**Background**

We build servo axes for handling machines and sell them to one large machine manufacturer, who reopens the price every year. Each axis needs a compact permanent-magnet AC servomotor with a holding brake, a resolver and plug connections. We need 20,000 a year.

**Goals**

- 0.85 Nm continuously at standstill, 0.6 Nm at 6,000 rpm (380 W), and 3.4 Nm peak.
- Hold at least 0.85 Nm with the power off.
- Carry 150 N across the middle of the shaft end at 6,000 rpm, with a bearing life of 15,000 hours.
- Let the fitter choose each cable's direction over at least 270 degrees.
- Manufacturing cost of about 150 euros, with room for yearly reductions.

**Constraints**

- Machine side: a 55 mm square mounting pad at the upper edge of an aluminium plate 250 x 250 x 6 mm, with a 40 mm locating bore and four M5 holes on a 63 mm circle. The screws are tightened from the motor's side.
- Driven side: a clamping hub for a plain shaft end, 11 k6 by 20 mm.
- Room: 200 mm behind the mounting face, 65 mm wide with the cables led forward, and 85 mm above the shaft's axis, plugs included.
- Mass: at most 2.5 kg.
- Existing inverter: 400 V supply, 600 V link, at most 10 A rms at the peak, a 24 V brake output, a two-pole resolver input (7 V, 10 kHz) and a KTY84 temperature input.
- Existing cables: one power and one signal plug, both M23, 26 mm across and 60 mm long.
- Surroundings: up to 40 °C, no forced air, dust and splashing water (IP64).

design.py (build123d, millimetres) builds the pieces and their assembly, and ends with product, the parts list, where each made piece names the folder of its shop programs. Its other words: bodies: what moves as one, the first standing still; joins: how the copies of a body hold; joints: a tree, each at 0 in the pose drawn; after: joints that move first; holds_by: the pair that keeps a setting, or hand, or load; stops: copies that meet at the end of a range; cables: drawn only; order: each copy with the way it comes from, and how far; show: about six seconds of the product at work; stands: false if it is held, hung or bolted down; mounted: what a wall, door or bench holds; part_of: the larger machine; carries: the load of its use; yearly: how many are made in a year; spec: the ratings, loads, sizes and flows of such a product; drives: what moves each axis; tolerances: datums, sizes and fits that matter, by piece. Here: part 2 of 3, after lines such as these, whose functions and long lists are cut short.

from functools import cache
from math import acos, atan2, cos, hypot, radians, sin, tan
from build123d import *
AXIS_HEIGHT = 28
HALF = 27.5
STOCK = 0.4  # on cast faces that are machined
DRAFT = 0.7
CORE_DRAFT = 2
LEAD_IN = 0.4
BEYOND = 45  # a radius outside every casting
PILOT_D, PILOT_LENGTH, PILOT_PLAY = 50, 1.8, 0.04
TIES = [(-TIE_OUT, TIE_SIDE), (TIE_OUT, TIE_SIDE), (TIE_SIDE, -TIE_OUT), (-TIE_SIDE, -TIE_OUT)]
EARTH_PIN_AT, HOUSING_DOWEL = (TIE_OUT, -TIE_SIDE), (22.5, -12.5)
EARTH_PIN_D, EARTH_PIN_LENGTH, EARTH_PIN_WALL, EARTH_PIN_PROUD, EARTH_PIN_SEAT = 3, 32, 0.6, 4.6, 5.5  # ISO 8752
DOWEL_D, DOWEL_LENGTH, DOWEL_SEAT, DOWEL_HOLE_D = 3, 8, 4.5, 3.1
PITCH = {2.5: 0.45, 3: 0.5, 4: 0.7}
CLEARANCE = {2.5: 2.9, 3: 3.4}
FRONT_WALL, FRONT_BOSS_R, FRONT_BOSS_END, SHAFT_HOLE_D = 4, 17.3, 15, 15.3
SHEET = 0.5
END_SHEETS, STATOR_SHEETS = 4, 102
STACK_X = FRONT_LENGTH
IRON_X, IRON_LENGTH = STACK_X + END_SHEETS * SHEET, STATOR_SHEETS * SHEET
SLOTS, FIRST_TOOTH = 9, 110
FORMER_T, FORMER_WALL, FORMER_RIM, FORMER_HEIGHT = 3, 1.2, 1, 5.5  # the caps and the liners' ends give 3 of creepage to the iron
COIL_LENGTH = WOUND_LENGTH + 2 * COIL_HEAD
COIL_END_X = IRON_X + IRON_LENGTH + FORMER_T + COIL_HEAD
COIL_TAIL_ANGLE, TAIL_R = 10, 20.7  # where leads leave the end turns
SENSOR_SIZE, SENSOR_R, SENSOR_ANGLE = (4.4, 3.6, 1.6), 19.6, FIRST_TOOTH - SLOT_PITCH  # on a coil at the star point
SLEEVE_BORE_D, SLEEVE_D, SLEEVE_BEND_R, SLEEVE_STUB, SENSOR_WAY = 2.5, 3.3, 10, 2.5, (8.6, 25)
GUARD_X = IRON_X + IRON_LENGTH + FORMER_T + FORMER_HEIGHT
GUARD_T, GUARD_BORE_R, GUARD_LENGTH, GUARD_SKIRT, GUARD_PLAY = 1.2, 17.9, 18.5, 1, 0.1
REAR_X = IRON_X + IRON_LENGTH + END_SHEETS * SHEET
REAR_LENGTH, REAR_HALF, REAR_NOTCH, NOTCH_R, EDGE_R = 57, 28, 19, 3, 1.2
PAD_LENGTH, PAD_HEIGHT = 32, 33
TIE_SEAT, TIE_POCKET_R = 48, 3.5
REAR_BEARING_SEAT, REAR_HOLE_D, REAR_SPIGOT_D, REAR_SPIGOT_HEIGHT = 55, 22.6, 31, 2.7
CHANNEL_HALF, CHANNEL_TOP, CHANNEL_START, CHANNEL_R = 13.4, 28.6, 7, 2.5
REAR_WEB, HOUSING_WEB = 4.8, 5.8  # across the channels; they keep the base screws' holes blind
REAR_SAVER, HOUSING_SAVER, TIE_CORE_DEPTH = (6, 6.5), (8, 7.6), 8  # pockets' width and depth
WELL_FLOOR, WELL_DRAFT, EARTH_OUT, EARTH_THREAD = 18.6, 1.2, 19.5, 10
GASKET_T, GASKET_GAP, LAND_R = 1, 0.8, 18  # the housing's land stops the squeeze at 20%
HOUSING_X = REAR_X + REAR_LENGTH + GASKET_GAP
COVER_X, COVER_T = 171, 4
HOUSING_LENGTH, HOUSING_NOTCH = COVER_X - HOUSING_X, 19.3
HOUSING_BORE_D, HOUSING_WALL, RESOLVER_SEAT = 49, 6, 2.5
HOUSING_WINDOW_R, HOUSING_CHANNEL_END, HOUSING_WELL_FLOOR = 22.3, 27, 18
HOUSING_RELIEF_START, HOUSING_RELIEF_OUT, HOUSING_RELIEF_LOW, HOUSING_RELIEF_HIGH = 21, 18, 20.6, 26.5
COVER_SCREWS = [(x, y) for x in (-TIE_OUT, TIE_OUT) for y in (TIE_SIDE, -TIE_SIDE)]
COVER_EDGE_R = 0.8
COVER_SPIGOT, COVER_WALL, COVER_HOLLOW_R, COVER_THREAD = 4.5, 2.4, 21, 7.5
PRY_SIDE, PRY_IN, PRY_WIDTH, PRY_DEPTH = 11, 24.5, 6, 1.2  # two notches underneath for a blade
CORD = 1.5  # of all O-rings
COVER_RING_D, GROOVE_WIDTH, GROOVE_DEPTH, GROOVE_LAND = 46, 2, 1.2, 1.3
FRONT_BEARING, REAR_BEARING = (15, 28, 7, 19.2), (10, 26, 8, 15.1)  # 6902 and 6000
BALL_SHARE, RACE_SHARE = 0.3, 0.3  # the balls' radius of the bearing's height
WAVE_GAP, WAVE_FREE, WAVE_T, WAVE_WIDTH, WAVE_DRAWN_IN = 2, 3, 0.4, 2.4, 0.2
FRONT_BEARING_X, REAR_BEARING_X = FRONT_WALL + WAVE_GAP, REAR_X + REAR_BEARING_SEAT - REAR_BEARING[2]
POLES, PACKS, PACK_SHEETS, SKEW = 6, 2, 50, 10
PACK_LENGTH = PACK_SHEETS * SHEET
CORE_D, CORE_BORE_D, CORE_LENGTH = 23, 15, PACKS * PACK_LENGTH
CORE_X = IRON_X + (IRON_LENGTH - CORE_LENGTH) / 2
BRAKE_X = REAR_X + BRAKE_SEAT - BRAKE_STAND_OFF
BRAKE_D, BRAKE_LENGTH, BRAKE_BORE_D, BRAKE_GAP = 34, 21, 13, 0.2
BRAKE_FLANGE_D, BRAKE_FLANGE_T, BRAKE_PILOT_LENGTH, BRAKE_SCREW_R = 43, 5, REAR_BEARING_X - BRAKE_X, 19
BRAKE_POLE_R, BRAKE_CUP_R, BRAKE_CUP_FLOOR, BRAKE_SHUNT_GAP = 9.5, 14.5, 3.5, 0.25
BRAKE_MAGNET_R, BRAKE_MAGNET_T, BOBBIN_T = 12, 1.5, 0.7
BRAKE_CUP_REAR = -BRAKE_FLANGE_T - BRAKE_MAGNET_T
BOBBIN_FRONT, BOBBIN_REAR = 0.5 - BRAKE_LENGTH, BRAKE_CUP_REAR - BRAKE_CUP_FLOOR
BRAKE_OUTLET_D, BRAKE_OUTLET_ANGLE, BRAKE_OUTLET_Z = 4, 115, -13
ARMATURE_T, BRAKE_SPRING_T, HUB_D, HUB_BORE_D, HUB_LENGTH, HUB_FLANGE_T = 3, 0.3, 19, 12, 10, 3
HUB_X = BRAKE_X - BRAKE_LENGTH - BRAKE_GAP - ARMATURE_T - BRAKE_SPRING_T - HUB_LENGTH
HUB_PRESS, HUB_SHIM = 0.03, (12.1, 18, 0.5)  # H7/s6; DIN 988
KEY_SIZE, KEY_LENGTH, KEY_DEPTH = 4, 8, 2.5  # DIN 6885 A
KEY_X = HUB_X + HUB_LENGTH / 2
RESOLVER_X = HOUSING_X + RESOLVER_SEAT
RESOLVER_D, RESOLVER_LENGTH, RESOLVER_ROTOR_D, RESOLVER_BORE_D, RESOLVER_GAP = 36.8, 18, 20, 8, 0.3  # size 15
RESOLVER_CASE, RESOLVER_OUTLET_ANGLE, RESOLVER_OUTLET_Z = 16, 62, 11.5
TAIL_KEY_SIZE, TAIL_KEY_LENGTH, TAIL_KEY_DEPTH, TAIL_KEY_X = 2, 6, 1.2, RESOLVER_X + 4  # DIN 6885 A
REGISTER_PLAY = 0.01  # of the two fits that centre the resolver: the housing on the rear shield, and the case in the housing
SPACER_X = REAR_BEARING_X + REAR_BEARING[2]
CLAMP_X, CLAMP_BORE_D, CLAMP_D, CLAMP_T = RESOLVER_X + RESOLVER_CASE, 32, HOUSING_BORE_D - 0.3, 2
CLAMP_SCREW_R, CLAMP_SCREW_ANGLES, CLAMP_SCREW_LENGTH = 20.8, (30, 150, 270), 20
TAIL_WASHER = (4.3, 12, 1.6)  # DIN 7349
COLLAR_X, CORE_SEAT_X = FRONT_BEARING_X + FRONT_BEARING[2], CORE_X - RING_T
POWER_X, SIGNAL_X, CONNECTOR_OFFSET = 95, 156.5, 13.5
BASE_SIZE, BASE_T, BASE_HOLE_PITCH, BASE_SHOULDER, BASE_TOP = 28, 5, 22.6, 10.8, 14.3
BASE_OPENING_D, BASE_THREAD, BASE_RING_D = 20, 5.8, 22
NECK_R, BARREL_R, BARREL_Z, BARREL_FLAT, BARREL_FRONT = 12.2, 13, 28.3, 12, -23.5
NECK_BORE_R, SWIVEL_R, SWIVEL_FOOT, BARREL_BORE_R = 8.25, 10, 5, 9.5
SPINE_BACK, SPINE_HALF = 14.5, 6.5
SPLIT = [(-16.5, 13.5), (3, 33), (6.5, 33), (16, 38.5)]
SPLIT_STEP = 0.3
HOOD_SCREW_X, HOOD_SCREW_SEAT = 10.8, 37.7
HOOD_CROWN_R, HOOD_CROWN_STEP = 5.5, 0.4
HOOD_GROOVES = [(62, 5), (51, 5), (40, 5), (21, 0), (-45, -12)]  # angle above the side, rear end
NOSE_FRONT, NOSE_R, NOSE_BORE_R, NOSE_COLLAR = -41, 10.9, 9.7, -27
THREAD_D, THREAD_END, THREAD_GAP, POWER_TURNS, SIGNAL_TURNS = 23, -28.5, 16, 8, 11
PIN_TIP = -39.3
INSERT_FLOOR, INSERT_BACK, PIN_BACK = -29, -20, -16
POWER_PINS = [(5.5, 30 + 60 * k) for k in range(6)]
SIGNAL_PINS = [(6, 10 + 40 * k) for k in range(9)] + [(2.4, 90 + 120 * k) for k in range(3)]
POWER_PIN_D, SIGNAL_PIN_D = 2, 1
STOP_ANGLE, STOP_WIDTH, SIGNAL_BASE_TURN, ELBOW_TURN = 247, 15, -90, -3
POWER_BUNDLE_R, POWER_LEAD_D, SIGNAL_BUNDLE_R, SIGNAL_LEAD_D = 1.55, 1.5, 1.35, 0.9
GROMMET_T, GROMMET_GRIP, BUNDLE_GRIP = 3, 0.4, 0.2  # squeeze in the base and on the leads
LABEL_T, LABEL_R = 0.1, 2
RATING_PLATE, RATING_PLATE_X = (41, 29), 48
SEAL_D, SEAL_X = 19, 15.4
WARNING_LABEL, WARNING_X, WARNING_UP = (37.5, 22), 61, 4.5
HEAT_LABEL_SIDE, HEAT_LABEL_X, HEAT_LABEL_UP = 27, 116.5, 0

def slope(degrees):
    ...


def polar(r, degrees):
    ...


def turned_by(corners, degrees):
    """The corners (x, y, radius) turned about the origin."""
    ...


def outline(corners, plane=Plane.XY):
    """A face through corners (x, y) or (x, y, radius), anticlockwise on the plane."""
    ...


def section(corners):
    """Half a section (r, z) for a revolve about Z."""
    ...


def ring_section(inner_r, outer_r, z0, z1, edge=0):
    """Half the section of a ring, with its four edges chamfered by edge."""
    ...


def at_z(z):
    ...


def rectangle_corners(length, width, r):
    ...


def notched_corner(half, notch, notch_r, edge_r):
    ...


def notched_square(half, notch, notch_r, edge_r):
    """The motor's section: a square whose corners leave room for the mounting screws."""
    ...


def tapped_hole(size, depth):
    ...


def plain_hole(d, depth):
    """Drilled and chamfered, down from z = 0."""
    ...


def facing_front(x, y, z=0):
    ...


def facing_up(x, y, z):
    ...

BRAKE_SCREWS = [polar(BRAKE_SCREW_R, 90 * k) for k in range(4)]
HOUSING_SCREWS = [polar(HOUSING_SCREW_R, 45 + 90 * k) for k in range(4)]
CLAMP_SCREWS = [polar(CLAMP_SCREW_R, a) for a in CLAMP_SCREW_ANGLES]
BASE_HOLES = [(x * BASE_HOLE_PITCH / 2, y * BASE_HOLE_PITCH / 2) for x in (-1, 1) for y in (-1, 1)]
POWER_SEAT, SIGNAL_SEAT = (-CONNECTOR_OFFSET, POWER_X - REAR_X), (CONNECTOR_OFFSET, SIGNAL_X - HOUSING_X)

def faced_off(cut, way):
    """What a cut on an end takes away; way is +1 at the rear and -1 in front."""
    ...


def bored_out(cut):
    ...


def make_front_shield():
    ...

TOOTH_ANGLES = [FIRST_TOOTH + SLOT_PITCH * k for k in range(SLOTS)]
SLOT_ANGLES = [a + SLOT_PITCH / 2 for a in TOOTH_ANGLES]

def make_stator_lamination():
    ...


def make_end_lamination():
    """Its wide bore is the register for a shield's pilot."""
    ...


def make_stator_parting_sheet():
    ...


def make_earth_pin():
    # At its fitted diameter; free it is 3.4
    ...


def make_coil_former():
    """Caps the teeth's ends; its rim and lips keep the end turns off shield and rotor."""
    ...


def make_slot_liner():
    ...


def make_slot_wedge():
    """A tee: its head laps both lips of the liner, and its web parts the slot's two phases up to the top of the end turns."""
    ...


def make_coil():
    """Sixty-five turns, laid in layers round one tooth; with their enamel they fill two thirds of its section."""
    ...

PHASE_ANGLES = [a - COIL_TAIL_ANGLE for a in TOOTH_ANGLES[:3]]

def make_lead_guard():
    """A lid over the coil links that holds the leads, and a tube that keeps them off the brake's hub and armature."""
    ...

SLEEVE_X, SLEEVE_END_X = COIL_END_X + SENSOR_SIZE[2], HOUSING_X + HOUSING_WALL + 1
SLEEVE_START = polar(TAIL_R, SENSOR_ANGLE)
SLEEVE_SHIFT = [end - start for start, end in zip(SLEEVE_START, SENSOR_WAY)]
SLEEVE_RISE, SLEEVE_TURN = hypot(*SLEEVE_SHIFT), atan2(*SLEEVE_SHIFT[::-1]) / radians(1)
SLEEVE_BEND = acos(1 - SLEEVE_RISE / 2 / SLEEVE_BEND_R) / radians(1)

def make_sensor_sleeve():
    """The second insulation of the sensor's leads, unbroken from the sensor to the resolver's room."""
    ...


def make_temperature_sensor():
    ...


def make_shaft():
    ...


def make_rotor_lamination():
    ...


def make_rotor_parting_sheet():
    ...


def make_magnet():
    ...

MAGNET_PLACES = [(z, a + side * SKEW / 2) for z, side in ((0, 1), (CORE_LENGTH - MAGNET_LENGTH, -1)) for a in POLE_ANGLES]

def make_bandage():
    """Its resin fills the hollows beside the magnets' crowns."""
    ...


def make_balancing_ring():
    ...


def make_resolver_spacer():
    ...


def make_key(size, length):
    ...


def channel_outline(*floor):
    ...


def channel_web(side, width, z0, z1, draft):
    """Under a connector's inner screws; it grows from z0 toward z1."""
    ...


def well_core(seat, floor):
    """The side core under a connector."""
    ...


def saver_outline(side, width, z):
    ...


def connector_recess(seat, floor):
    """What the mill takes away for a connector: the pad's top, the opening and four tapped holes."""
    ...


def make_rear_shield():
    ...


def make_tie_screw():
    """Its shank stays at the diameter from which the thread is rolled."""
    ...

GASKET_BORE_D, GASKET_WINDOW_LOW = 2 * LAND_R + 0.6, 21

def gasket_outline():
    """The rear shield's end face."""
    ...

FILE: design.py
def gasket_window():
    half = CHANNEL_HALF - 0.6
    return [(x * half, y, CHANNEL_R) for x, y in ((-1, GASKET_WINDOW_LOW), (1, GASKET_WINDOW_LOW), (1, CHANNEL_TOP), (-1, CHANNEL_TOP))]


def make_gasket():
    with BuildPart() as gasket:
        with BuildSketch():
            add(outline(gasket_outline()))
            add(outline(gasket_window()), mode=Mode.SUBTRACT)
            Circle(GASKET_BORE_D / 2, mode=Mode.SUBTRACT)
            with Locations(*HOUSING_SCREWS, HOUSING_DOWEL):
                Circle(CLEARANCE[3] / 2, mode=Mode.SUBTRACT)
        extrude(amount=GASKET_T)
    return gasket.part


def housing_cavity():
    rear, floor, r = HOUSING_LENGTH + STOCK, HOUSING_WALL + STOCK, HOUSING_BORE_D / 2 - 0.25
    seat_r, seat, hole_r = RESOLVER_D / 2 - STOCK, RESOLVER_SEAT + STOCK, REAR_SPIGOT_D / 2 - STOCK
    return section([(0, -STOCK), (hole_r - 0.2, -STOCK), (hole_r, seat), (seat_r - 0.2, seat, 0.8), (seat_r, floor), (r - 0.55, floor, 0.8), (r, rear), (0, rear)])


def housing_saver():
    with BuildPart() as saver:
        extrude(saver_outline(1, HOUSING_SAVER[0], -STOCK), HOUSING_SAVER[1], taper=4)
    return saver.part


def housing_channel():
    run = HOUSING_CHANNEL_END + STOCK
    with BuildPart() as channel:
        extrude(outline(channel_outline((CHANNEL_HALF, HOUSING_WINDOW_R / 2)), at_z(-STOCK)), run, taper=1.5)
        revolve(section([(0, -STOCK), (HOUSING_WINDOW_R, -STOCK), (HOUSING_WINDOW_R + run * slope(1.5), HOUSING_CHANNEL_END), (0, HOUSING_CHANNEL_END)]), Axis.Z,
                mode=Mode.SUBTRACT)
        extrude(channel_web(1, HOUSING_WEB, -STOCK, HOUSING_CHANNEL_END, 1.5), BEYOND, both=True, mode=Mode.SUBTRACT)
    return channel.part


@cache
def resolver_housing_casting():
    top = PAD_HEIGHT + STOCK + HOUSING_LENGTH * slope(DRAFT)
    corner = notched_corner(REAR_HALF, HOUSING_NOTCH, NOTCH_R, EDGE_R)
    corners = [(REAR_HALF, top, 1.5), (-HOUSING_NOTCH, top, 1.5), (-HOUSING_NOTCH, HOUSING_NOTCH, NOTCH_R), (-REAR_HALF, HOUSING_NOTCH, EDGE_R),
               *turned_by(corner, 180), *turned_by(corner, 270)]
    land, hole_r = -GASKET_GAP - STOCK, REAR_SPIGOT_D / 2 - STOCK
    with BuildPart() as casting:
        extrude(outline(corners, at_z(-STOCK)), HOUSING_LENGTH + 2 * STOCK, taper=DRAFT)
        # Shallow relief in the near notch, open to the rear
        relief = [(-HALF, HOUSING_RELIEF_LOW), (-HOUSING_RELIEF_OUT, HOUSING_RELIEF_LOW, 0.8), (-HOUSING_RELIEF_OUT, HOUSING_RELIEF_HIGH, 0.8), (-HALF, HOUSING_RELIEF_HIGH)]
        extrude(outline(relief, at_z(HOUSING_RELIEF_START)), HOUSING_LENGTH + STOCK - HOUSING_RELIEF_START, taper=-CORE_DRAFT, mode=Mode.SUBTRACT)
        # Land, resolver room, lead channel, pad's pocket and well
        revolve(section([(hole_r - 0.1, land), (LAND_R + STOCK, land), (LAND_R + STOCK + 0.1, -STOCK), (hole_r - 0.2, -STOCK)]), Axis.Z)
        revolve(housing_cavity(), Axis.Z, mode=Mode.SUBTRACT)
        add([housing_channel(), housing_saver(), well_core(SIGNAL_SEAT, HOUSING_WELL_FLOOR)], mode=Mode.SUBTRACT)
    return casting.part


RESOLVER_SEAT_R = (RESOLVER_D + REGISTER_PLAY) / 2
HOUSING_MOUTH = [(REAR_SPIGOT_D / 2 + LEAD_IN, -GASKET_GAP), (REAR_SPIGOT_D / 2 - 0.5, LEAD_IN + 0.5 - GASKET_GAP)]
HOUSING_LAND_CUT = [(REAR_SPIGOT_D / 2 - 1, -GASKET_GAP), (LAND_R, -GASKET_GAP), (LAND_R, 0), (BEYOND, 0)]
HOUSING_FRONT_CUT = [*HOUSING_MOUTH[::-1], *HOUSING_LAND_CUT[1:]]
HOUSING_REAR_CUT = [(HOUSING_BORE_D / 2 - 1, HOUSING_LENGTH), (BEYOND, HOUSING_LENGTH)]
HOUSING_BORE_CUT = [(HOUSING_BORE_D / 2 + LEAD_IN, HOUSING_LENGTH), (HOUSING_BORE_D / 2, HOUSING_LENGTH - 1), (HOUSING_BORE_D / 2, HOUSING_WALL),
                    (RESOLVER_SEAT_R + LEAD_IN, HOUSING_WALL), (RESOLVER_SEAT_R, HOUSING_WALL - LEAD_IN), (RESOLVER_SEAT_R, RESOLVER_SEAT),
                    (REAR_SPIGOT_D / 2, RESOLVER_SEAT), (REAR_SPIGOT_D / 2, -GASKET_GAP - 0.5)]
HOUSING_DOWEL_DEPTH = 4


def make_resolver_housing():
    with BuildPart() as housing:
        add(resolver_housing_casting())
        for cut in (faced_off(HOUSING_FRONT_CUT, -1), faced_off(HOUSING_REAR_CUT, 1), bored_out(HOUSING_BORE_CUT)):
            revolve(cut, Axis.Z, mode=Mode.SUBTRACT)
        add(connector_recess(SIGNAL_SEAT, HOUSING_WELL_FLOOR), mode=Mode.SUBTRACT)
        with Locations(*[(x, y, HOUSING_WALL / 2) for x, y in HOUSING_SCREWS]):
            Cylinder(CLEARANCE[3] / 2, HOUSING_WALL, mode=Mode.SUBTRACT)
        with Locations(*[(x, y, HOUSING_WALL / 2) for x, y in CLAMP_SCREWS]):
            Cylinder(2.5 / 2, HOUSING_WALL, mode=Mode.SUBTRACT)
        with Locations(*[(x, y, HOUSING_LENGTH) for x, y in COVER_SCREWS]):
            add(tapped_hole(3, COVER_THREAD), mode=Mode.SUBTRACT)
        with Locations(facing_front(*HOUSING_DOWEL)):
            add(plain_hole(DOWEL_HOLE_D, HOUSING_DOWEL_DEPTH), mode=Mode.SUBTRACT)
    return housing.part


COVER_SPIGOT_R = (HOUSING_BORE_D - 0.08) / 2
COVER_CUT = [(COVER_HOLLOW_R - 1, -COVER_SPIGOT), (COVER_SPIGOT_R - LEAD_IN, -COVER_SPIGOT), (COVER_SPIGOT_R, LEAD_IN - COVER_SPIGOT), (COVER_SPIGOT_R, 0),
             (BEYOND, 0)]
COVER_GROOVE_R, COVER_GROOVE = HOUSING_BORE_D / 2 - GROOVE_DEPTH, (-GROOVE_LAND - GROOVE_WIDTH, -GROOVE_LAND)


def pry_notches():
    with BuildPart() as notches:
        with BuildSketch(at_z(-STOCK)):
            with Locations(*[(side * PRY_SIDE, -PRY_IN) for side in (-1, 1)]):
                RectangleRounded(PRY_WIDTH, PRY_WIDTH, 1, align=(Align.CENTER, Align.MAX))
        extrude(amount=STOCK + PRY_DEPTH, taper=5)
    return notches.part


@cache
def end_cover_casting():
    front, r = -COVER_SPIGOT - STOCK, COVER_SPIGOT_R + STOCK
    with BuildPart() as casting:
        extrude(outline(notched_square(HALF, REAR_NOTCH, NOTCH_R, 1.5), at_z(-STOCK)), COVER_T + STOCK, taper=2.3)
        fillet(casting.faces().sort_by(Axis.Z)[-1].edges(), COVER_EDGE_R)
        add(pry_notches(), mode=Mode.SUBTRACT)
        # Hollow spigot
        revolve(section([(0, front), (r, front), (r + 0.2, -STOCK), (0, -STOCK)]), Axis.Z)
        revolve(section([(0, front), (COVER_HOLLOW_R, front), (COVER_HOLLOW_R - 0.5, COVER_T - COVER_WALL, 1.2), (0, COVER_T - COVER_WALL)]), Axis.Z,
                mode=Mode.SUBTRACT)
        with Locations(*[(x, y, -STOCK) for x, y in COVER_SCREWS]):
            Cone(CLEARANCE[3] / 2 + 0.25, CLEARANCE[3] / 2 - 0.1, COVER_T + STOCK, align=(Align.CENTER, Align.CENTER, Align.MIN), mode=Mode.SUBTRACT)
    return casting.part


def make_end_cover():
    with BuildPart() as cover:
        add(end_cover_casting())
        revolve(faced_off(COVER_CUT, -1), Axis.Z, mode=Mode.SUBTRACT)
        revolve(ring_section(COVER_GROOVE_R, BEYOND, *COVER_GROOVE), Axis.Z, mode=Mode.SUBTRACT)
    return cover.part


# ---------------------------------------------------------------- Brake, drawn forward from its seat

def make_brake_body():
    """The inner pole with its flange; the rim of its pilot bears on the bearing's outer ring alone."""
    bore, pilot, rim = BRAKE_BORE_D / 2, (REAR_BEARING[1] - PILOT_PLAY) / 2, REAR_HOLE_D / 2
    with BuildPart() as body:
        revolve(section([(bore, -BRAKE_LENGTH), (BRAKE_POLE_R, -BRAKE_LENGTH), (BRAKE_POLE_R, -BRAKE_FLANGE_T), (BRAKE_FLANGE_D / 2, -BRAKE_FLANGE_T),
                         (BRAKE_FLANGE_D / 2, -LEAD_IN), (BRAKE_FLANGE_D / 2 - LEAD_IN, 0), (pilot, 0), (pilot, BRAKE_PILOT_LENGTH - 0.3),
                         (pilot - 0.3, BRAKE_PILOT_LENGTH), (rim, BRAKE_PILOT_LENGTH), (rim, BRAKE_PILOT_LENGTH - 1), (bore, BRAKE_PILOT_LENGTH - 1)]), Axis.Z)
        with Locations(*[(x, y, -BRAKE_FLANGE_T / 2) for x, y in BRAKE_SCREWS]):
            Cylinder(2.5 / 2, BRAKE_FLANGE_T, mode=Mode.SUBTRACT)
    return body.part


def make_brake_cup():
    """The outer pole. It touches the inner one nowhere; with current, the coil drives the magnet's flux across the gap in its floor and off the armature."""
    shunt = BRAKE_POLE_R + BRAKE_SHUNT_GAP
    with BuildPart() as cup:
        revolve(section([(shunt, BOBBIN_REAR), (BRAKE_CUP_R, BOBBIN_REAR), (BRAKE_CUP_R, -BRAKE_LENGTH), (BRAKE_D / 2, -BRAKE_LENGTH),
                         (BRAKE_D / 2, BRAKE_CUP_REAR), (shunt, BRAKE_CUP_REAR)]), Axis.Z)
        with BuildSketch(Plane((0, 0, BRAKE_OUTLET_Z), z_dir=(*polar(1, BRAKE_OUTLET_ANGLE), 0)).offset(BRAKE_CUP_R - 1)):
            Circle(BRAKE_OUTLET_D / 2)
        extrude(amount=BRAKE_D / 2 - BRAKE_CUP_R + 1, mode=Mode.SUBTRACT)
    return cup.part


def make_brake_magnet():
    """Magnetised along the axis, in series between flange and cup."""
    with BuildPart() as magnet:
        revolve(ring_section(BRAKE_MAGNET_R, BRAKE_D / 2, BRAKE_CUP_REAR, -BRAKE_FLANGE_T), Axis.Z)
    return magnet.part


def brake_winding(outer_r):
    return ring_section(BRAKE_POLE_R + BOBBIN_T, outer_r, BOBBIN_FRONT + BOBBIN_T, BOBBIN_REAR - BOBBIN_T)


def make_brake_bobbin():
    with BuildPart() as bobbin:
        revolve(ring_section(BRAKE_POLE_R, BRAKE_CUP_R, BOBBIN_FRONT, BOBBIN_REAR), Axis.Z)
        revolve(brake_winding(BRAKE_CUP_R), Axis.Z, mode=Mode.SUBTRACT)
    return bobbin.part


def make_brake_coil():
    with BuildPart() as coil:
        revolve(brake_winding(BRAKE_CUP_R - BOBBIN_T), Axis.Z)
    return coil.part


def make_brake_hub():
    bore, flange = HUB_BORE_D / 2, HUB_LENGTH - HUB_FLANGE_T
    with BuildPart() as hub:
        revolve(section([(bore + LEAD_IN, 0), (HUB_D / 2, 0), (HUB_D / 2, flange, 1), (BRAKE_D / 2, flange), (BRAKE_D / 2, HUB_LENGTH), (bore, HUB_LENGTH),
                         (bore, LEAD_IN)]), Axis.Z)
        Box(KEY_SIZE, bore - KEY_DEPTH + KEY_SIZE + 0.3, HUB_LENGTH, align=(Align.CENTER, Align.MIN, Align.MIN), mode=Mode.SUBTRACT)
    return hub.part


def make_brake_spring():
    with BuildPart() as spring:
        revolve(ring_section(BRAKE_POLE_R + 1, BRAKE_D / 2 - 1, 0, BRAKE_SPRING_T), Axis.Z)
    return spring.part


def make_brake_armature():
    with BuildPart() as armature:
        revolve(ring_section(BRAKE_BORE_D / 2 + 0.5, BRAKE_D / 2, 0, ARMATURE_T, 0.2), Axis.Z)
    return armature.part


# ---------------------------------------------------------------- Resolver

def make_resolver_stator():
    """Case round the stator core and the outer half of the ring transformer; the end turns stand out behind it."""
    r, bore = RESOLVER_D / 2, RESOLVER_ROTOR_D / 2 + RESOLVER_GAP
    with BuildPart() as stator:
        revolve(section([(bore, 0), (r - LEAD_IN, 0), (r, LEAD_IN), (r, RESOLVER_CASE), (r - 3, RESOLVER_CASE), (r - 3, RESOLVER_LENGTH - 0.5, 1),
                         (bore + 1.2, RESOLVER_LENGTH - 0.5, 1), (bore + 1.2, RESOLVER_LENGTH - 3), (bore, RESOLVER_LENGTH - 3),
                         (bore, 9), (bore + 1.2, 9), (bore + 1.2, 6), (bore, 6)]), Axis.Z)
        with Locations(Location((*polar(r, RESOLVER_OUTLET_ANGLE), RESOLVER_OUTLET_Z), (0, 0, RESOLVER_OUTLET_ANGLE))):
            Box(2, 3, 8)
    return stator.part


def make_resolver_rotor():
    r, bore = RESOLVER_ROTOR_D / 2, RESOLVER_BORE_D / 2
    with BuildPart() as rotor:
        revolve(section([(bore + LEAD_IN, 0), (r, 0), (r, 6), (r - 1.2, 6), (r - 1.2, 9), (r, 9), (r, RESOLVER_LENGTH - 3), (r - 1.2, RESOLVER_LENGTH - 3),
                         (r - 1.2, RESOLVER_LENGTH - 0.5, 1), (bore + 2, RESOLVER_LENGTH - 0.5),
                         (bore + 2, RESOLVER_LENGTH), (bore, RESOLVER_LENGTH), (bore, LEAD_IN)]), Axis.Z)
        Box(TAIL_KEY_SIZE, bore - TAIL_KEY_DEPTH + TAIL_KEY_SIZE + 0.2, RESOLVER_LENGTH, align=(Align.CENTER, Align.MIN, Align.MIN), mode=Mode.SUBTRACT)
    return rotor.part


def make_clamp_ring():
    """The housing's bore guides it onto the resolver's case; eased, it lets the case be turned to the commutation angle."""
    with BuildPart() as ring:
        with BuildSketch():
            Circle(CLAMP_D / 2)
            Circle(CLAMP_BORE_D / 2, mode=Mode.SUBTRACT)
            with Locations(*CLAMP_SCREWS):
                Circle(CLEARANCE[2.5] / 2, mode=Mode.SUBTRACT)
        extrude(amount=CLAMP_T)
    return ring.part


# ---------------------------------------------------------------- Connectors: Z is the swivel's axis, the nose points to -X

BARREL_AXIS = Axis((0, 0, BARREL_Z), (1, 0, 0))


def along_barrel(corners):
    """Half a section (x, r) for a revolve about the barrel's axis."""
    return outline(corners, at_z(BARREL_Z))


def stop_sector(inner_r, outer_r, z0, z1, angle):
    return ring_section(inner_r, outer_r, z0, z1).rotate(Axis.Z, angle - STOP_WIDTH / 2)


def make_connector_base():
    with BuildPart() as base:
        with BuildSketch():
            RectangleRounded(BASE_SIZE, BASE_SIZE, 3)
        extrude(amount=BASE_T)
        extrude(base.faces().sort_by(Axis.Z)[-1], BASE_SHOULDER - BASE_T, taper=11)
        revolve(section([(NECK_R + 0.9, BASE_SHOULDER), (NECK_R + 5.3, BASE_T), (BASE_SIZE, BASE_T), (BASE_SIZE, BASE_SHOULDER)]), Axis.Z, mode=Mode.SUBTRACT)
        with Locations(*[(x, y, BASE_T) for x, y in BASE_HOLES]):
            Cylinder(3.2, BASE_SHOULDER, align=(Align.CENTER, Align.CENTER, Align.MIN), mode=Mode.SUBTRACT)
            Hole(3.2 / 2)
        revolve(ring_section(0, NECK_R - 0.2, BASE_SHOULDER, BASE_TOP), Axis.Z)
        revolve(stop_sector(NECK_R - 1, BASE_SIZE / 2, BASE_T + 2, BASE_TOP - 0.2, STOP_ANGLE), Axis.Z, STOP_WIDTH)
        # Pilot, O-ring groove and the swivel's socket
        pilot = BASE_OPENING_D / 2 - 0.1
        revolve(section([(0, -1.5), (pilot - LEAD_IN, -1.5), (pilot, LEAD_IN - 1.5), (pilot, 0), (0, 0)]), Axis.Z)
        revolve(ring_section(BASE_RING_D / 2 - 0.25, BASE_RING_D / 2 + CORD + 0.25, 0, GROOVE_DEPTH), Axis.Z, mode=Mode.SUBTRACT)
        socket = SWIVEL_R + 0.04
        revolve(section([(0, -1.5), (NECK_BORE_R, -1.5), (NECK_BORE_R, SWIVEL_FOOT - 0.1), (socket + 0.8, SWIVEL_FOOT - 0.1), (socket + 0.8, SWIVEL_FOOT + 1.55),
                         (socket, SWIVEL_FOOT + 1.55), (socket, BASE_TOP), (0, BASE_TOP)]), Axis.Z, mode=Mode.SUBTRACT)
    return base.part


@cache
def elbow_shell(barrel_r):
    """Barrel, neck and spine in one, hollow for the leads."""
    top, wide = BARREL_Z + BARREL_FLAT, barrel_r + 0.5
    side = [(BARREL_FRONT, -wide), (4.5, -wide, 12), (SPINE_BACK - 4, -SPINE_HALF, 1), (SPINE_BACK, -SPINE_HALF, 3.2)]
    with BuildPart() as shell:
        revolve(along_barrel([(BARREL_FRONT, 0), (SPINE_BACK, 0), (SPINE_BACK, barrel_r), (BARREL_FRONT + 0.5, barrel_r), (BARREL_FRONT, barrel_r - 0.5)]),
                BARREL_AXIS)
        extrude(outline(side + [(x, -y, *radius) for x, y, *radius in reversed(side)]), top, mode=Mode.INTERSECT)
        revolve(ring_section(0, NECK_R, BASE_TOP, BARREL_Z), Axis.Z)
        with BuildSketch(at_z(BASE_TOP + 0.2)):
            with Locations((SPINE_BACK + 0.1, 0)):
                RectangleRounded(8, 2 * SPINE_HALF + 0.2, 3.3, align=(Align.MAX, Align.CENTER))
        extrude(amount=top - 1.2 - BASE_TOP)
        revolve(ring_section(0, NECK_BORE_R, 0, BARREL_Z + 4), Axis.Z, mode=Mode.SUBTRACT)
        revolve(along_barrel([(BARREL_FRONT, 0), (6, 0), (6, BARREL_BORE_R, 5), (BARREL_FRONT, BARREL_BORE_R)]), BARREL_AXIS, mode=Mode.SUBTRACT)
    return shell.part


def below_split():
    return outline([*SPLIT, (SPLIT[-1][0], 0), (SPLIT[0][0], 0)], Plane.XZ)


def make_connector_neck():
    with BuildPart() as neck:
        add(elbow_shell(BARREL_R - SPLIT_STEP))
        extrude(below_split(), BASE_SIZE, both=True, mode=Mode.INTERSECT)
        revolve(stop_sector(NECK_R + 0.1, SPINE_BACK - 0.3, BASE_SHOULDER + 0.7, BASE_TOP + 0.5, 0), Axis.Z, STOP_WIDTH)
        # Swivel spigot with its retaining ring
        revolve(section([(NECK_BORE_R, SWIVEL_FOOT), (SWIVEL_R + 0.8, SWIVEL_FOOT), (SWIVEL_R + 0.8, SWIVEL_FOOT + 1.5), (SWIVEL_R, SWIVEL_FOOT + 1.5),
                         (SWIVEL_R, BASE_TOP), (NECK_BORE_R, BASE_TOP)]), Axis.Z)
        with Locations((HOOD_SCREW_X, 0, HOOD_SCREW_SEAT)):
            Hole(2.5 / 2, 9.5)
    return neck.part


def make_connector_hood():
    top = BARREL_Z + BARREL_FLAT
    with BuildPart() as hood:
        add(elbow_shell(BARREL_R))
        extrude(below_split(), BASE_SIZE, both=True, mode=Mode.SUBTRACT)
        for angle, end in HOOD_GROOVES:
            for a in (angle, 180 - angle):
                y, z = polar(BARREL_R, a)
                with Locations(Location(((BARREL_FRONT + 2.5 + end) / 2, y, BARREL_Z + z), (a, 0, 0))):
                    Box(end - BARREL_FRONT - 2.5, 1, 1.1, mode=Mode.SUBTRACT)
        # The crown ends in a round step over the swivel's axis
        with BuildSketch(at_z(top)):
            Rectangle(2 * SPINE_BACK, 2 * BARREL_R, align=(Align.MIN, Align.CENTER))
            Circle(HOOD_CROWN_R, mode=Mode.SUBTRACT)
        extrude(amount=-HOOD_CROWN_STEP, mode=Mode.SUBTRACT)
        # Spanner flats, the arrow that the plug is lined up with, and the screw's seat
        with BuildSketch(Plane.XZ.offset(BARREL_R - 0.9), Plane.XZ.offset(-BARREL_R - 1.1)):
            with Locations((-13.7, BARREL_Z)):
                RectangleRounded(6.8, 10, 1)
        extrude(amount=2, mode=Mode.SUBTRACT)
        extrude(outline([(BARREL_FRONT + 2, 0), (BARREL_FRONT + 5.8, -1.8), (BARREL_FRONT + 5.8, 1.8)], at_z(top)), -0.3, mode=Mode.SUBTRACT)
        with Locations((HOOD_SCREW_X, 0, top)):
            CounterBoreHole(2.7 / 2, 3, top - HOOD_SCREW_SEAT, 8)
        revolve(along_barrel([(BARREL_FRONT, 0), (INSERT_BACK, 0), (INSERT_BACK, NOSE_R), (BARREL_FRONT, NOSE_R)]), BARREL_AXIS, mode=Mode.SUBTRACT)
    return hood.part


def connector_nose(turns):
    """M23 x 1 and a collar behind it, both interrupted four times for the quick-lock plug."""
    crest, root, start = THREAD_D / 2, NOSE_R - 0.05, THREAD_END - turns
    teeth = [p for k in range(turns) for p in ((start + k + 0.1, root), (start + k + 0.42, crest), (start + k + 0.58, crest), (start + k + 0.9, root))]
    ridges = along_barrel([(start, root - 0.3), *teeth, (NOSE_COLLAR, root), (NOSE_COLLAR, crest + 0.2), (NOSE_COLLAR + 1, crest + 0.2),
                           (NOSE_COLLAR + 1, root - 0.3)])
    with BuildPart() as nose:
        revolve(along_barrel([(NOSE_FRONT, NOSE_BORE_R), (NOSE_FRONT, NOSE_R - LEAD_IN), (NOSE_FRONT + LEAD_IN, NOSE_R), (INSERT_BACK, NOSE_R),
                              (INSERT_BACK, NOSE_BORE_R)]), BARREL_AXIS)
        revolve([ridges.rotate(BARREL_AXIS, 45 + THREAD_GAP / 2 + 90 * k) for k in range(4)], BARREL_AXIS, 90 - THREAD_GAP)
    return nose.part


def make_power_nose():
    return connector_nose(POWER_TURNS)


def make_signal_nose():
    return connector_nose(SIGNAL_TURNS)


def connector_insert(pins, pin_d):
    with BuildPart() as insert:
        revolve(along_barrel([(INSERT_FLOOR, 0), (INSERT_FLOOR, NOSE_BORE_R - 0.8), (NOSE_FRONT + 0.3, NOSE_BORE_R - 0.8), (NOSE_FRONT + 0.3, NOSE_BORE_R),
                              (INSERT_BACK, NOSE_BORE_R), (INSERT_BACK, 0)]), BARREL_AXIS)
        # Coding key
        with Locations((INSERT_FLOOR, 0, BARREL_Z + NOSE_BORE_R - 1.2)):
            Box(INSERT_FLOOR - NOSE_FRONT - 1, 2, 1.4, align=(Align.MAX, Align.CENTER, Align.CENTER))
        with BuildSketch(Plane.YZ.offset(INSERT_BACK)):
            with Locations(*[(y, BARREL_Z + z) for y, z in (polar(*pin) for pin in pins)]):
                Circle(pin_d / 2)
        extrude(amount=INSERT_FLOOR - INSERT_BACK, mode=Mode.SUBTRACT)
    return insert.part


def make_power_insert():
    return connector_insert(POWER_PINS, POWER_PIN_D)

def make_signal_insert():
    return connector_insert(SIGNAL_PINS, SIGNAL_PIN_D)


def contact_pin(d):
    """Round tip in front, crimp barrel behind the insert."""
    r = d / 2
    with BuildPart() as pin:
        revolve(outline([(PIN_TIP, 0), (PIN_BACK, 0), (PIN_BACK, r + 0.3), (INSERT_BACK, r + 0.3), (INSERT_BACK, r), (PIN_TIP, r, 0.8 * r)]), Axis.X)
    return pin.part


def make_power_pin():
    return contact_pin(POWER_PIN_D)


def make_signal_pin():
    return contact_pin(SIGNAL_PIN_D)


LUG_T, LUG_REACH, LUG_HEIGHT = 0.6, 4.8, 7
EARTH_WASHER = (3.2, 6, 0.4)
GROMMET_D = 2 * NECK_BORE_R + GROMMET_GRIP
POWER_GROMMET_BORE, SIGNAL_GROMMET_BORE = (2 * r + d - BUNDLE_GRIP for r, d in ((POWER_BUNDLE_R, POWER_LEAD_D), (SIGNAL_BUNDLE_R, SIGNAL_LEAD_D)))


def grommet(bore_d):
    """Grips the leads on the swivel's axis, so that they twist above it and don't pull on the windings."""
    with BuildPart() as washer:
        with BuildSketch():
            Circle(GROMMET_D / 2)
            Circle(bore_d / 2, mode=Mode.SUBTRACT)
        extrude(amount=GROMMET_T)
    return washer.part


def make_power_grommet():
    return grommet(POWER_GROMMET_BORE)


def make_signal_grommet():
    return grommet(SIGNAL_GROMMET_BORE)


def make_earth_lug():
    with BuildPart() as lug:
        with BuildSketch():
            Circle(3)
            Rectangle(3, LUG_REACH, align=(Align.CENTER, Align.MIN))
            Circle(3.2 / 2, mode=Mode.SUBTRACT)
        extrude(amount=LUG_T)
        with Locations((0, LUG_REACH, 0)):
            Cylinder(1.5, LUG_HEIGHT, align=(Align.CENTER, Align.CENTER, Align.MIN))
    return lug.part


# ---------------------------------------------------------------- Labels

def label_outline(length, width):
    return rectangle_corners(length, width, LABEL_R)


HEAT_LABEL_OUTLINE = [(*polar(HEAT_LABEL_SIDE / 2 / cos(radians(30)), 90 + 120 * k), 0.8) for k in range(3)]


def film(face):
    with BuildPart() as label:
        extrude(face, LABEL_T)
    return label.part


def make_rating_plate():
    return film(outline(label_outline(*RATING_PLATE)))


def make_warning_label():
    return film(outline(label_outline(*WARNING_LABEL)))


def make_heat_label():
    return film(outline(HEAT_LABEL_OUTLINE))


def make_seal_label():
    return film(Face(Wire.make_circle(SEAL_D / 2)))


# ---------------------------------------------------------------- Standard parts

def make_cap_screw(d, length):
    head_d, key = {2.5: (4.5, 2), 3: (5.5, 2.5), 4: (7, 3)}[d]
    with BuildPart() as screw:
        revolve(section([(0, -length), (0.38 * d, -length), (d / 2, 0.12 * d - length), (d / 2, 0), (head_d / 2, 0), (head_d / 2, 0.9 * d), (0.45 * head_d, d),
                         (0, d)]), Axis.Z)
        with BuildSketch(at_z(d)):
            RegularPolygon(key / 2, 6, major_radius=False)
        extrude(amount=-0.55 * d, mode=Mode.SUBTRACT)
    return screw.part


def make_pan_screw(d, length):
    head_d, height = {2.5: (5, 2.1), 3: (5.6, 2.4)}[d]
    with BuildPart() as screw:
        revolve(section([(0, -length), (0.38 * d, -length), (d / 2, 0.12 * d - length), (d / 2, 0), (head_d / 2, 0), (head_d / 2, height, 0.55 * height),
                         (0, height)]), Axis.Z)
        with BuildSketch(at_z(height)):
            for a in (0, 60, 120):
                SlotOverall(0.95 * d, 0.28 * d, rotation=a)
            Circle(0.32 * d)
        extrude(amount=-0.55 * height, mode=Mode.SUBTRACT)
    return screw.part


def make_dowel():
    r = DOWEL_D / 2
    with BuildPart() as dowel:
        revolve(section([(0, 0), (r - 0.3, 0), (r, 0.3), (r, DOWEL_LENGTH - 0.3), (r - 0.3, DOWEL_LENGTH), (0, DOWEL_LENGTH)]), Axis.Z)
    return dowel.part


def make_ring(inner_d, outer_d, width, edge=0):
    with BuildPart() as ring:
        revolve(ring_section(inner_d / 2, outer_d / 2, 0, width, edge), Axis.Z)
    return ring.part


def ball_track(bearing):
    """The radius of the balls' circle, and their own."""
    bore, outside, _, shoulder = bearing
    ball = BALL_SHARE * (outside - bore) / 2
    return shoulder / 2 + ball * (1 - RACE_SHARE), ball


def make_inner_ring(bearing):
    bore, _, width, shoulder = bearing
    with BuildPart() as ring:
        revolve(ring_section(bore / 2, shoulder / 2, 0, width, 0.3), Axis.Z)
        with Locations((0, 0, width / 2)):
            Torus(*ball_track(bearing), mode=Mode.SUBTRACT)
    return ring.part


def make_outer_ring(bearing):
    (_, outside, width, shoulder), (circle, ball) = bearing, ball_track(bearing)
    with BuildPart() as ring:
        revolve(ring_section(shoulder / 2 + 0.3, outside / 2, 0, width, 0.3), Axis.Z)
        with Locations((0, 0, width / 2)):
            Torus(circle, ball - 0.03)
    return ring.part


def make_o_ring(bore):
    with BuildPart() as ring:
        Torus((bore + CORD) / 2, CORD / 2)
    return ring.part


def make_wave_washer():
    outer, rise = FRONT_BEARING[1] / 2 - 0.2, (WAVE_GAP - WAVE_T) / 2 + WAVE_DRAWN_IN
    stations = [(a, rise * sin(radians(3 * a))) for a in range(5, 360, 10)]
    with BuildPart() as washer:
        loft([ring_section(outer - WAVE_WIDTH, outer, z - WAVE_T / 2, z + WAVE_T / 2).rotate(Axis.Z, a) for a, z in stations])
    return washer.part


# ---------------------------------------------------------------- Assembly

def on_axis(x, across=0, up=0, turn=0):
    """Places a piece with its Z along the motor, x behind the mounting face."""
    return Location(Plane((x, across, AXIS_HEIGHT + up), (0, 1, 0), (1, 0, 0))) * Rot(0, 0, turn)


def on_side(x, up, out, lean=0):
    """Places a label on the near side."""
    return Location((x, -out, AXIS_HEIGHT + up)) * Rot(0, 0, lean) * Rot(90, 0, 0)


PAD_Z = AXIS_HEIGHT + PAD_HEIGHT
POWER_AT, SIGNAL_AT = (POWER_X, -CONNECTOR_OFFSET, PAD_Z), (SIGNAL_X, CONNECTOR_OFFSET, PAD_Z)
EARTH_AT = (POWER_X, -EARTH_OUT, AXIS_HEIGHT + WELL_FLOOR)
*END_SHEET_X, PARTING_SHEET_X = [start + SHEET * k for start in (STACK_X, IRON_X + IRON_LENGTH) for k in range(END_SHEETS)]
PACK_PLACES = [on_axis(CORE_X), on_axis(CORE_X + CORE_LENGTH) * Rot(0, 180, 0)]

if __name__ == "__main__":
    power, signal = Location(POWER_AT), Location(SIGNAL_AT)
    power_elbow, signal_elbow = power * Rot(0, 0, ELBOW_TURN), signal * Rot(0, 0, ELBOW_TURN)
    stator_lamination, end_lamination, rotor_lamination = make_stator_lamination(), make_end_lamination(), make_rotor_lamination()
    former, liner, wedge, coil, magnet, ring = make_coil_former(), make_slot_liner(), make_slot_wedge(), make_coil(), make_magnet(), make_balancing_ring()
    base, neck, hood = make_connector_base(), make_connector_neck(), make_connector_hood()
    power_pin, signal_pin, base_ring, earth_pin = make_power_pin(), make_signal_pin(), make_o_ring(BASE_RING_D), make_earth_pin()
    rotor_parting_sheet = make_rotor_parting_sheet()
    tie_screw, brake_screw, housing_screw = make_tie_screw(), make_cap_screw(2.5, 8), make_cap_screw(3, 12)
    pan_screw, clamp_screw, hood_screw = make_pan_screw(3, 10), make_cap_screw(2.5, CLAMP_SCREW_LENGTH), make_pan_screw(2.5, 8)
    assembly = Compound(children=[
        on_axis(0) * make_front_shield(),  # Front shield-1
        on_axis(REAR_X) * make_rear_shield(),  # Rear shield-1
        on_axis(HOUSING_X) * make_resolver_housing(),  # Resolver housing-1
        on_axis(COVER_X) * make_end_cover(),  # End cover-1
        *[on_axis(IRON_X + SHEET * k) * stator_lamination for k in range(STATOR_SHEETS)],  # Stator lamination
        *[on_axis(x) * end_lamination for x in END_SHEET_X],  # End lamination
        on_axis(PARTING_SHEET_X) * make_stator_parting_sheet(),  # Stator parting sheet-1
        *[on_axis(x, *EARTH_PIN_AT) * earth_pin for x in (STACK_X - EARTH_PIN_PROUD, REAR_X + EARTH_PIN_PROUD - EARTH_PIN_LENGTH)],  # Earth pin
        on_axis(IRON_X) * Rot(0, 180, 0) * former,  # Coil former-1
        on_axis(IRON_X + IRON_LENGTH) * former,  # Coil former-2
        *[on_axis(IRON_X - FORMER_T, turn=a) * liner for a in SLOT_ANGLES],  # Slot liner
        *[on_axis(COIL_END_X - COIL_LENGTH, turn=a) * wedge for a in SLOT_ANGLES],  # Slot wedge
        *[on_axis(IRON_X + IRON_LENGTH / 2, turn=a) * coil for a in TOOTH_ANGLES],  # Coil
        on_axis(COIL_END_X, *polar(SENSOR_R, SENSOR_ANGLE), SENSOR_ANGLE) * make_temperature_sensor(),  # Temperature sensor-1
        on_axis(GUARD_X) * make_lead_guard(),  # Lead guard-1
        on_axis(0) * make_shaft(),  # Shaft-1
        *[pack * Pos(0, 0, SHEET * k) * rotor_lamination for pack in PACK_PLACES for k in range(PACK_SHEETS - 1)],  # Rotor lamination
        *[pack * Pos(0, 0, PACK_LENGTH - SHEET) * rotor_parting_sheet for pack in PACK_PLACES],  # Rotor parting sheet
        *[on_axis(x) * ring for x in (CORE_SEAT_X, CORE_X + CORE_LENGTH)],  # Balancing ring
        *[on_axis(CORE_X + z, turn=a) * magnet for z, a in MAGNET_PLACES],  # Magnet
        on_axis(CORE_X) * make_bandage(),  # Bandage-1
        on_axis(FRONT_BEARING_X) * make_inner_ring(FRONT_BEARING),  # Front inner ring-1
        on_axis(FRONT_BEARING_X) * make_outer_ring(FRONT_BEARING),  # Front outer ring-1
        on_axis(FRONT_WALL + WAVE_GAP / 2) * make_wave_washer(),  # Wave washer-1
        on_axis(REAR_BEARING_X) * make_inner_ring(REAR_BEARING),  # Rear inner ring-1
        on_axis(REAR_BEARING_X) * make_outer_ring(REAR_BEARING),  # Rear outer ring-1
        on_axis(BRAKE_X) * make_brake_body(),  # Brake body-1
        on_axis(BRAKE_X) * make_brake_cup(),  # Brake cup-1
        on_axis(BRAKE_X) * make_brake_magnet(),  # Brake magnet-1
        on_axis(BRAKE_X) * make_brake_bobbin(),  # Brake bobbin-1
        on_axis(BRAKE_X) * make_brake_coil(),  # Brake coil-1
        on_axis(HUB_X) * make_brake_hub(),  # Brake hub-1
        on_axis(HUB_X - HUB_SHIM[2]) * make_ring(*HUB_SHIM),  # Hub shim-1
        on_axis(HUB_X + HUB_LENGTH) * make_brake_spring(),  # Brake spring-1
        on_axis(HUB_X + HUB_LENGTH + BRAKE_SPRING_T) * make_brake_armature(),  # Brake armature-1
        on_axis(KEY_X) * facing_up(0, HUB_BORE_D / 2 - KEY_DEPTH, 0) * make_key(KEY_SIZE, KEY_LENGTH),  # Key-1
        *[on_axis(REAR_X + TIE_SEAT, *p) * brake_screw for p in BRAKE_SCREWS],  # Brake screw
        *[on_axis(REAR_X + TIE_SEAT, *p) * tie_screw for p in TIES],  # Tie screw
        on_axis(REAR_X + REAR_LENGTH - DOWEL_SEAT, *HOUSING_DOWEL) * make_dowel(),  # Dowel-1
        on_axis(HOUSING_X - (GASKET_GAP + GASKET_T) / 2) * make_gasket(),  # Gasket-1
        *[on_axis(HOUSING_X + HOUSING_WALL, *p) * housing_screw for p in HOUSING_SCREWS],  # Housing screw
        on_axis(SLEEVE_X, *SLEEVE_START, SLEEVE_TURN) * make_sensor_sleeve(),  # Sensor sleeve-1
        on_axis(RESOLVER_X) * make_resolver_stator(),  # Resolver stator-1
        on_axis(RESOLVER_X) * make_resolver_rotor(),  # Resolver rotor-1
        on_axis(SPACER_X) * make_resolver_spacer(),  # Resolver spacer-1
        on_axis(TAIL_KEY_X) * facing_up(0, RESOLVER_BORE_D / 2 - TAIL_KEY_DEPTH, 0) * make_key(TAIL_KEY_SIZE, TAIL_KEY_LENGTH),  # Resolver key-1
        on_axis(RESOLVER_X + RESOLVER_LENGTH) * make_ring(*TAIL_WASHER),  # Tail washer-1
        on_axis(RESOLVER_X + RESOLVER_LENGTH + TAIL_WASHER[2]) * make_cap_screw(4, 10),  # Tail screw-1
        on_axis(CLAMP_X) * make_clamp_ring(),  # Clamp ring-1
        *[on_axis(CLAMP_X + CLAMP_T, *p) * clamp_screw for p in CLAMP_SCREWS],  # Clamp screw
        on_axis(COVER_X + sum(COVER_GROOVE) / 2) * make_o_ring(COVER_RING_D),  # Cover O-ring-1
        *[on_axis(COVER_X + COVER_T, *p) * pan_screw for p in COVER_SCREWS],  # Cover screw
        Location(EARTH_AT) * make_earth_lug(),  # Earth lug-1
        Location(EARTH_AT) * Pos(0, 0, LUG_T) * make_ring(*EARTH_WASHER),  # Earth washer-1
        Location(EARTH_AT) * Pos(0, 0, LUG_T + EARTH_WASHER[2]) * make_pan_screw(3, 6),  # Earth screw-1
        *[place * Pos(0, 0, GROOVE_DEPTH / 2) * base_ring for place in (power, signal)],  # Base O-ring
        *[place * base for place in (power, signal * Rot(0, 0, SIGNAL_BASE_TURN))],  # Connector base
        power * make_power_grommet(),  # Power grommet-1
        signal * make_signal_grommet(),  # Signal grommet-1
        *[place * Pos(x, y, BASE_T) * pan_screw for place in (power, signal) for x, y in BASE_HOLES],  # Base screw
        *[place * neck for place in (power_elbow, signal_elbow)],  # Connector neck
        *[place * hood for place in (power_elbow, signal_elbow)],  # Connector hood
        power_elbow * make_power_nose(),  # Power nose-1
        signal_elbow * make_signal_nose(),  # Signal nose-1
        *[place * Pos(HOOD_SCREW_X, 0, HOOD_SCREW_SEAT) * hood_screw for place in (power_elbow, signal_elbow)],  # Hood screw
        power_elbow * make_power_insert(),  # Power insert-1
        signal_elbow * make_signal_insert(),  # Signal insert-1
        *[power_elbow * Pos(0, *polar(*pin)) * Pos(0, 0, BARREL_Z) * power_pin for pin in POWER_PINS],  # Power pin
        *[signal_elbow * Pos(0, *polar(*pin)) * Pos(0, 0, BARREL_Z) * signal_pin for pin in SIGNAL_PINS],  # Signal pin
        Location((RATING_PLATE_X, 0, AXIS_HEIGHT + HALF)) * make_rating_plate(),  # Rating plate-1
        Location((SEAL_X, 0, AXIS_HEIGHT + HALF - (SEAL_X + STOCK) * slope(DRAFT)), (0, DRAFT, 0)) * make_seal_label(),  # Seal label-1
        on_side(WARNING_X, WARNING_UP, HALF) * make_warning_label(),  # Warning label-1
        on_side(HEAT_LABEL_X, HEAT_LABEL_UP, REAR_HALF - (HEAT_LABEL_X - REAR_X) * slope(DRAFT), DRAFT) * make_heat_label(),  # Heat label-1
    ])


# ---------------------------------------------------------------- Leads

REARWARD, FORWARD, UP = [1, 0, 0], [-1, 0, 0], [0, 0, 1]
LINK_RADII, LINK_X, LINK_D = (17.9, 18.9, 19.9), COIL_END_X + 0.5, 0.8
STAR_R = 16.9  # the star point joins the finishes of the last three coils, between the former's lips and the sensor
BUNDLE_TOP = 14


def spot(x, across, up, way):
    return ["frame", [x, across, AXIS_HEIGHT + up], way]


def round_the_stator(r, start, end):
    """From one coil's tail to another's, lying on the end turns under the guard's lid."""
    count = max(round((end - start) / 25), 2)
    angles = [start + (end - start) * k / count for k in range(count + 1)]
    return [spot(LINK_X if 0 < k < count else COIL_END_X, *polar(r, a), [0, *polar(1, a + 90)]) for k, a in enumerate(angles)]


def up_to_pin(body, at, pin, bundle_r):
    """Through the grommet, up the swivel's axis in a bundle that can twist, and round the elbow to its pin."""
    (x, y, z), (across, up), (aside, behind) = at, polar(*pin), polar(bundle_r, pin[1])
    (pin_x, pin_y), = turned_by([(PIN_BACK, across)], ELBOW_TURN)
    bundle = [[on, [x + behind, y + aside, z + height], UP] for on, height in (("frame", 0), ("frame", GROMMET_T), (body, BUNDLE_TOP))]
    return [*bundle, [body, [x + pin_x, y + pin_y, z + BARREL_Z + up], [*polar(-1, ELBOW_TURN), 0]]]


def lead(d, colour, *points):
    return {"d": d, "finish": f"{colour} plastic", "through": [p for run in points for p in run]}


def power_lead(d, colour, pin, *points):
    return lead(d, colour, points, up_to_pin("power elbow", POWER_AT, POWER_PINS[pin], POWER_BUNDLE_R))


def signal_lead(colour, pin, *points):
    return lead(SIGNAL_LEAD_D, colour, points, up_to_pin("signal elbow", SIGNAL_AT, SIGNAL_PINS[pin], SIGNAL_BUNDLE_R))


def phase_lead(phase, colour, pin, *way):
    """Through its hole in the guard's lid, and round the outside of the guard's tube by (x, angle) to the well."""
    through = [spot(x, *polar(TAIL_R, PHASE_ANGLES[phase]), REARWARD) for x in (COIL_END_X, GUARD_X + GUARD_T)]
    return power_lead(POWER_LEAD_D, colour, pin, *through, *[spot(x, *polar(TAIL_R, a), [0.4, *polar(1, a - 90)]) for x, a in way])


def resolver_lead(k, colour, pin):
    x = RESOLVER_X + RESOLVER_OUTLET_Z + 1.2 * (k - 2.5)
    return signal_lead(colour, pin, spot(x, *polar(RESOLVER_D / 2 + 1, RESOLVER_OUTLET_ANGLE), [0, *polar(1, RESOLVER_OUTLET_ANGLE)]))


def sensor_lead(side, colour, pin):
    """In its sleeve through the guard's lid and along the far channel, over brake and bearing."""
    run, aside = SLEEVE_BEND_R * sin(radians(SLEEVE_BEND)), polar(0.6 * side, SLEEVE_TURN + 90)
    rising = [cos(radians(SLEEVE_BEND)), *polar(sin(radians(SLEEVE_BEND)), SLEEVE_TURN)]
    stations = [(0, 0, REARWARD), (SLEEVE_STUB, 0, REARWARD), (SLEEVE_STUB + run, 0.5, rising), (SLEEVE_STUB + 2 * run, 1, REARWARD), (SLEEVE_END_X - SLEEVE_X, 1, REARWARD)]
    return signal_lead(colour, pin, *[spot(SLEEVE_X + x, *(p + share * s + a for p, s, a in zip(SLEEVE_START, SLEEVE_SHIFT, aside)), way) for x, share, way in stations])


def brake_lead(side, colour, pin):
    """Out through the cup, and forward over the guard's tube."""
    x, (out_across, out_up) = BRAKE_X + BRAKE_OUTLET_Z, polar(1, BRAKE_OUTLET_ANGLE)
    across, up = polar(BRAKE_CUP_R - BOBBIN_T, BRAKE_OUTLET_ANGLE + 3 * side)
    way = [spot(x, across + reach * out_across, up + reach * out_up, [0, out_across, out_up]) for reach in (0, 3.5)]
    return power_lead(1.2, colour, pin, *way, spot(x - 5, across + 8.5 * out_across, up + 8.5 * out_up, FORWARD))


def coil_link(r, coil, end_angle):
    """The coil's own wire in a sleeve."""
    return lead(LINK_D, "brown", round_the_stator(r, TOOTH_ANGLES[coil] + COIL_TAIL_ANGLE, end_angle))


# Rails, all from the drive cabinet, which holds their fuses:
#   3 phases from the inverter's 600 V link, 1.4 A rated and 8 A peak: power pins U, V, W (30 A each), 0.5 mm2 leads,
#     three coils in series a phase, star point on the end turns
#   earth: power pin PE, green-yellow lead, lug on its own screw in the rear shield; earth pins and dimples carry it on to every sheet of the stack
#   24 V 0.3 A from the inverter's brake output: power pins + and -, red and blue leads, brake coil; the stop circuit drops it and cuts the phases
#   7 V 10 kHz 50 mA from the resolver input: two signal pins for the excitation, four for sine and cosine
#   2 mA from the temperature input: two signal pins, in a sleeve through the lead channel to the KTY84 on the end turns
CABLES = [
    phase_lead(0, "black", 0),
    phase_lead(1, "brown", 5, (POWER_X - 3, 124)),
    phase_lead(2, "grey", 4, (POWER_X - 2.5, 165), (POWER_X + 1, 145), (POWER_X + 3, 124)),
    power_lead(POWER_LEAD_D, "green", 3, spot(POWER_X, LUG_REACH - EARTH_OUT, WELL_FLOOR + LUG_HEIGHT, UP)),
    brake_lead(-1, "red", 1), brake_lead(1, "blue", 2),
    *[coil_link(LINK_RADII[k % 3], k, TOOTH_ANGLES[k + 3] - COIL_TAIL_ANGLE) for k in range(SLOTS - 3)],
    *[coil_link(STAR_R, k, TOOTH_ANGLES[k + 1] + COIL_TAIL_ANGLE) for k in (SLOTS - 3, SLOTS - 2)],
    *[resolver_lead(k, colour, pin) for k, (colour, pin) in enumerate([("black", 8), ("red", 5), ("yellow", 4), ("blue", 0), ("white", 3), ("grey", 1)])],
    sensor_lead(1, "brown", 6), sensor_lead(-1, "white", 7),
]

# ---------------------------------------------------------------- Product


def copies(name, count, first=1):
    return [f"{name}-{k}" for k in range(first, first + count)]


def each(names, way=None, travel=None, **words):
    """One step of the order for each copy."""
    return [put([name], way, travel, **words) for name in names]


def put(names, way=None, travel=None, **words):
    return {"put": names, **({"from": way, "travel": travel} if way else {}), **words}


def made(folder, material, finish, **words):
    return {"folder": folder, "material": material, "finish": finish, **words}


def bought(name, material, finish, grams, **words):
    return {"bought": name, "material": material, "finish": finish, "grams": grams, **words}


def fit(r, z, size, **words):
    """A round face on the piece's axis, with its band about the size as drawn."""
    return {"at": [r, 0, z], "size": size, **words}


def tapped(d, start, end):
    return {"male": False, "d": d, "pitch": PITCH[d], "from": list(start), "to": list(end)}


STACK = [*copies("End lamination", END_SHEETS), *copies("Stator lamination", STATOR_SHEETS), *copies("End lamination", END_SHEETS - 1, END_SHEETS + 1),
         "Stator parting sheet-1"]
ROTOR_PACKS = [[*copies("Rotor lamination", PACK_SHEETS - 1, k * (PACK_SHEETS - 1) + 1), f"Rotor parting sheet-{k + 1}"] for k in range(PACKS)]
CORE, MAGNETS = [name for pack in ROTOR_PACKS for name in pack], copies("Magnet", len(MAGNET_PLACES))
LINERS, WEDGES, COILS = copies("Slot liner", SLOTS), copies("Slot wedge", SLOTS), copies("Coil", SLOTS)
BRAKE_FIELD = ["Brake body-1", "Brake magnet-1", "Brake cup-1", "Brake bobbin-1", "Brake coil-1"]
BRAKE_ROTOR = ["Brake hub-1", "Brake spring-1", "Brake armature-1"]
POWER_HEAD = ["Connector hood-1", "Power nose-1", "Power insert-1", *copies("Power pin", len(POWER_PINS))]
SIGNAL_HEAD = ["Connector hood-2", "Signal nose-1", "Signal insert-1", *copies("Signal pin", len(SIGNAL_PINS))]
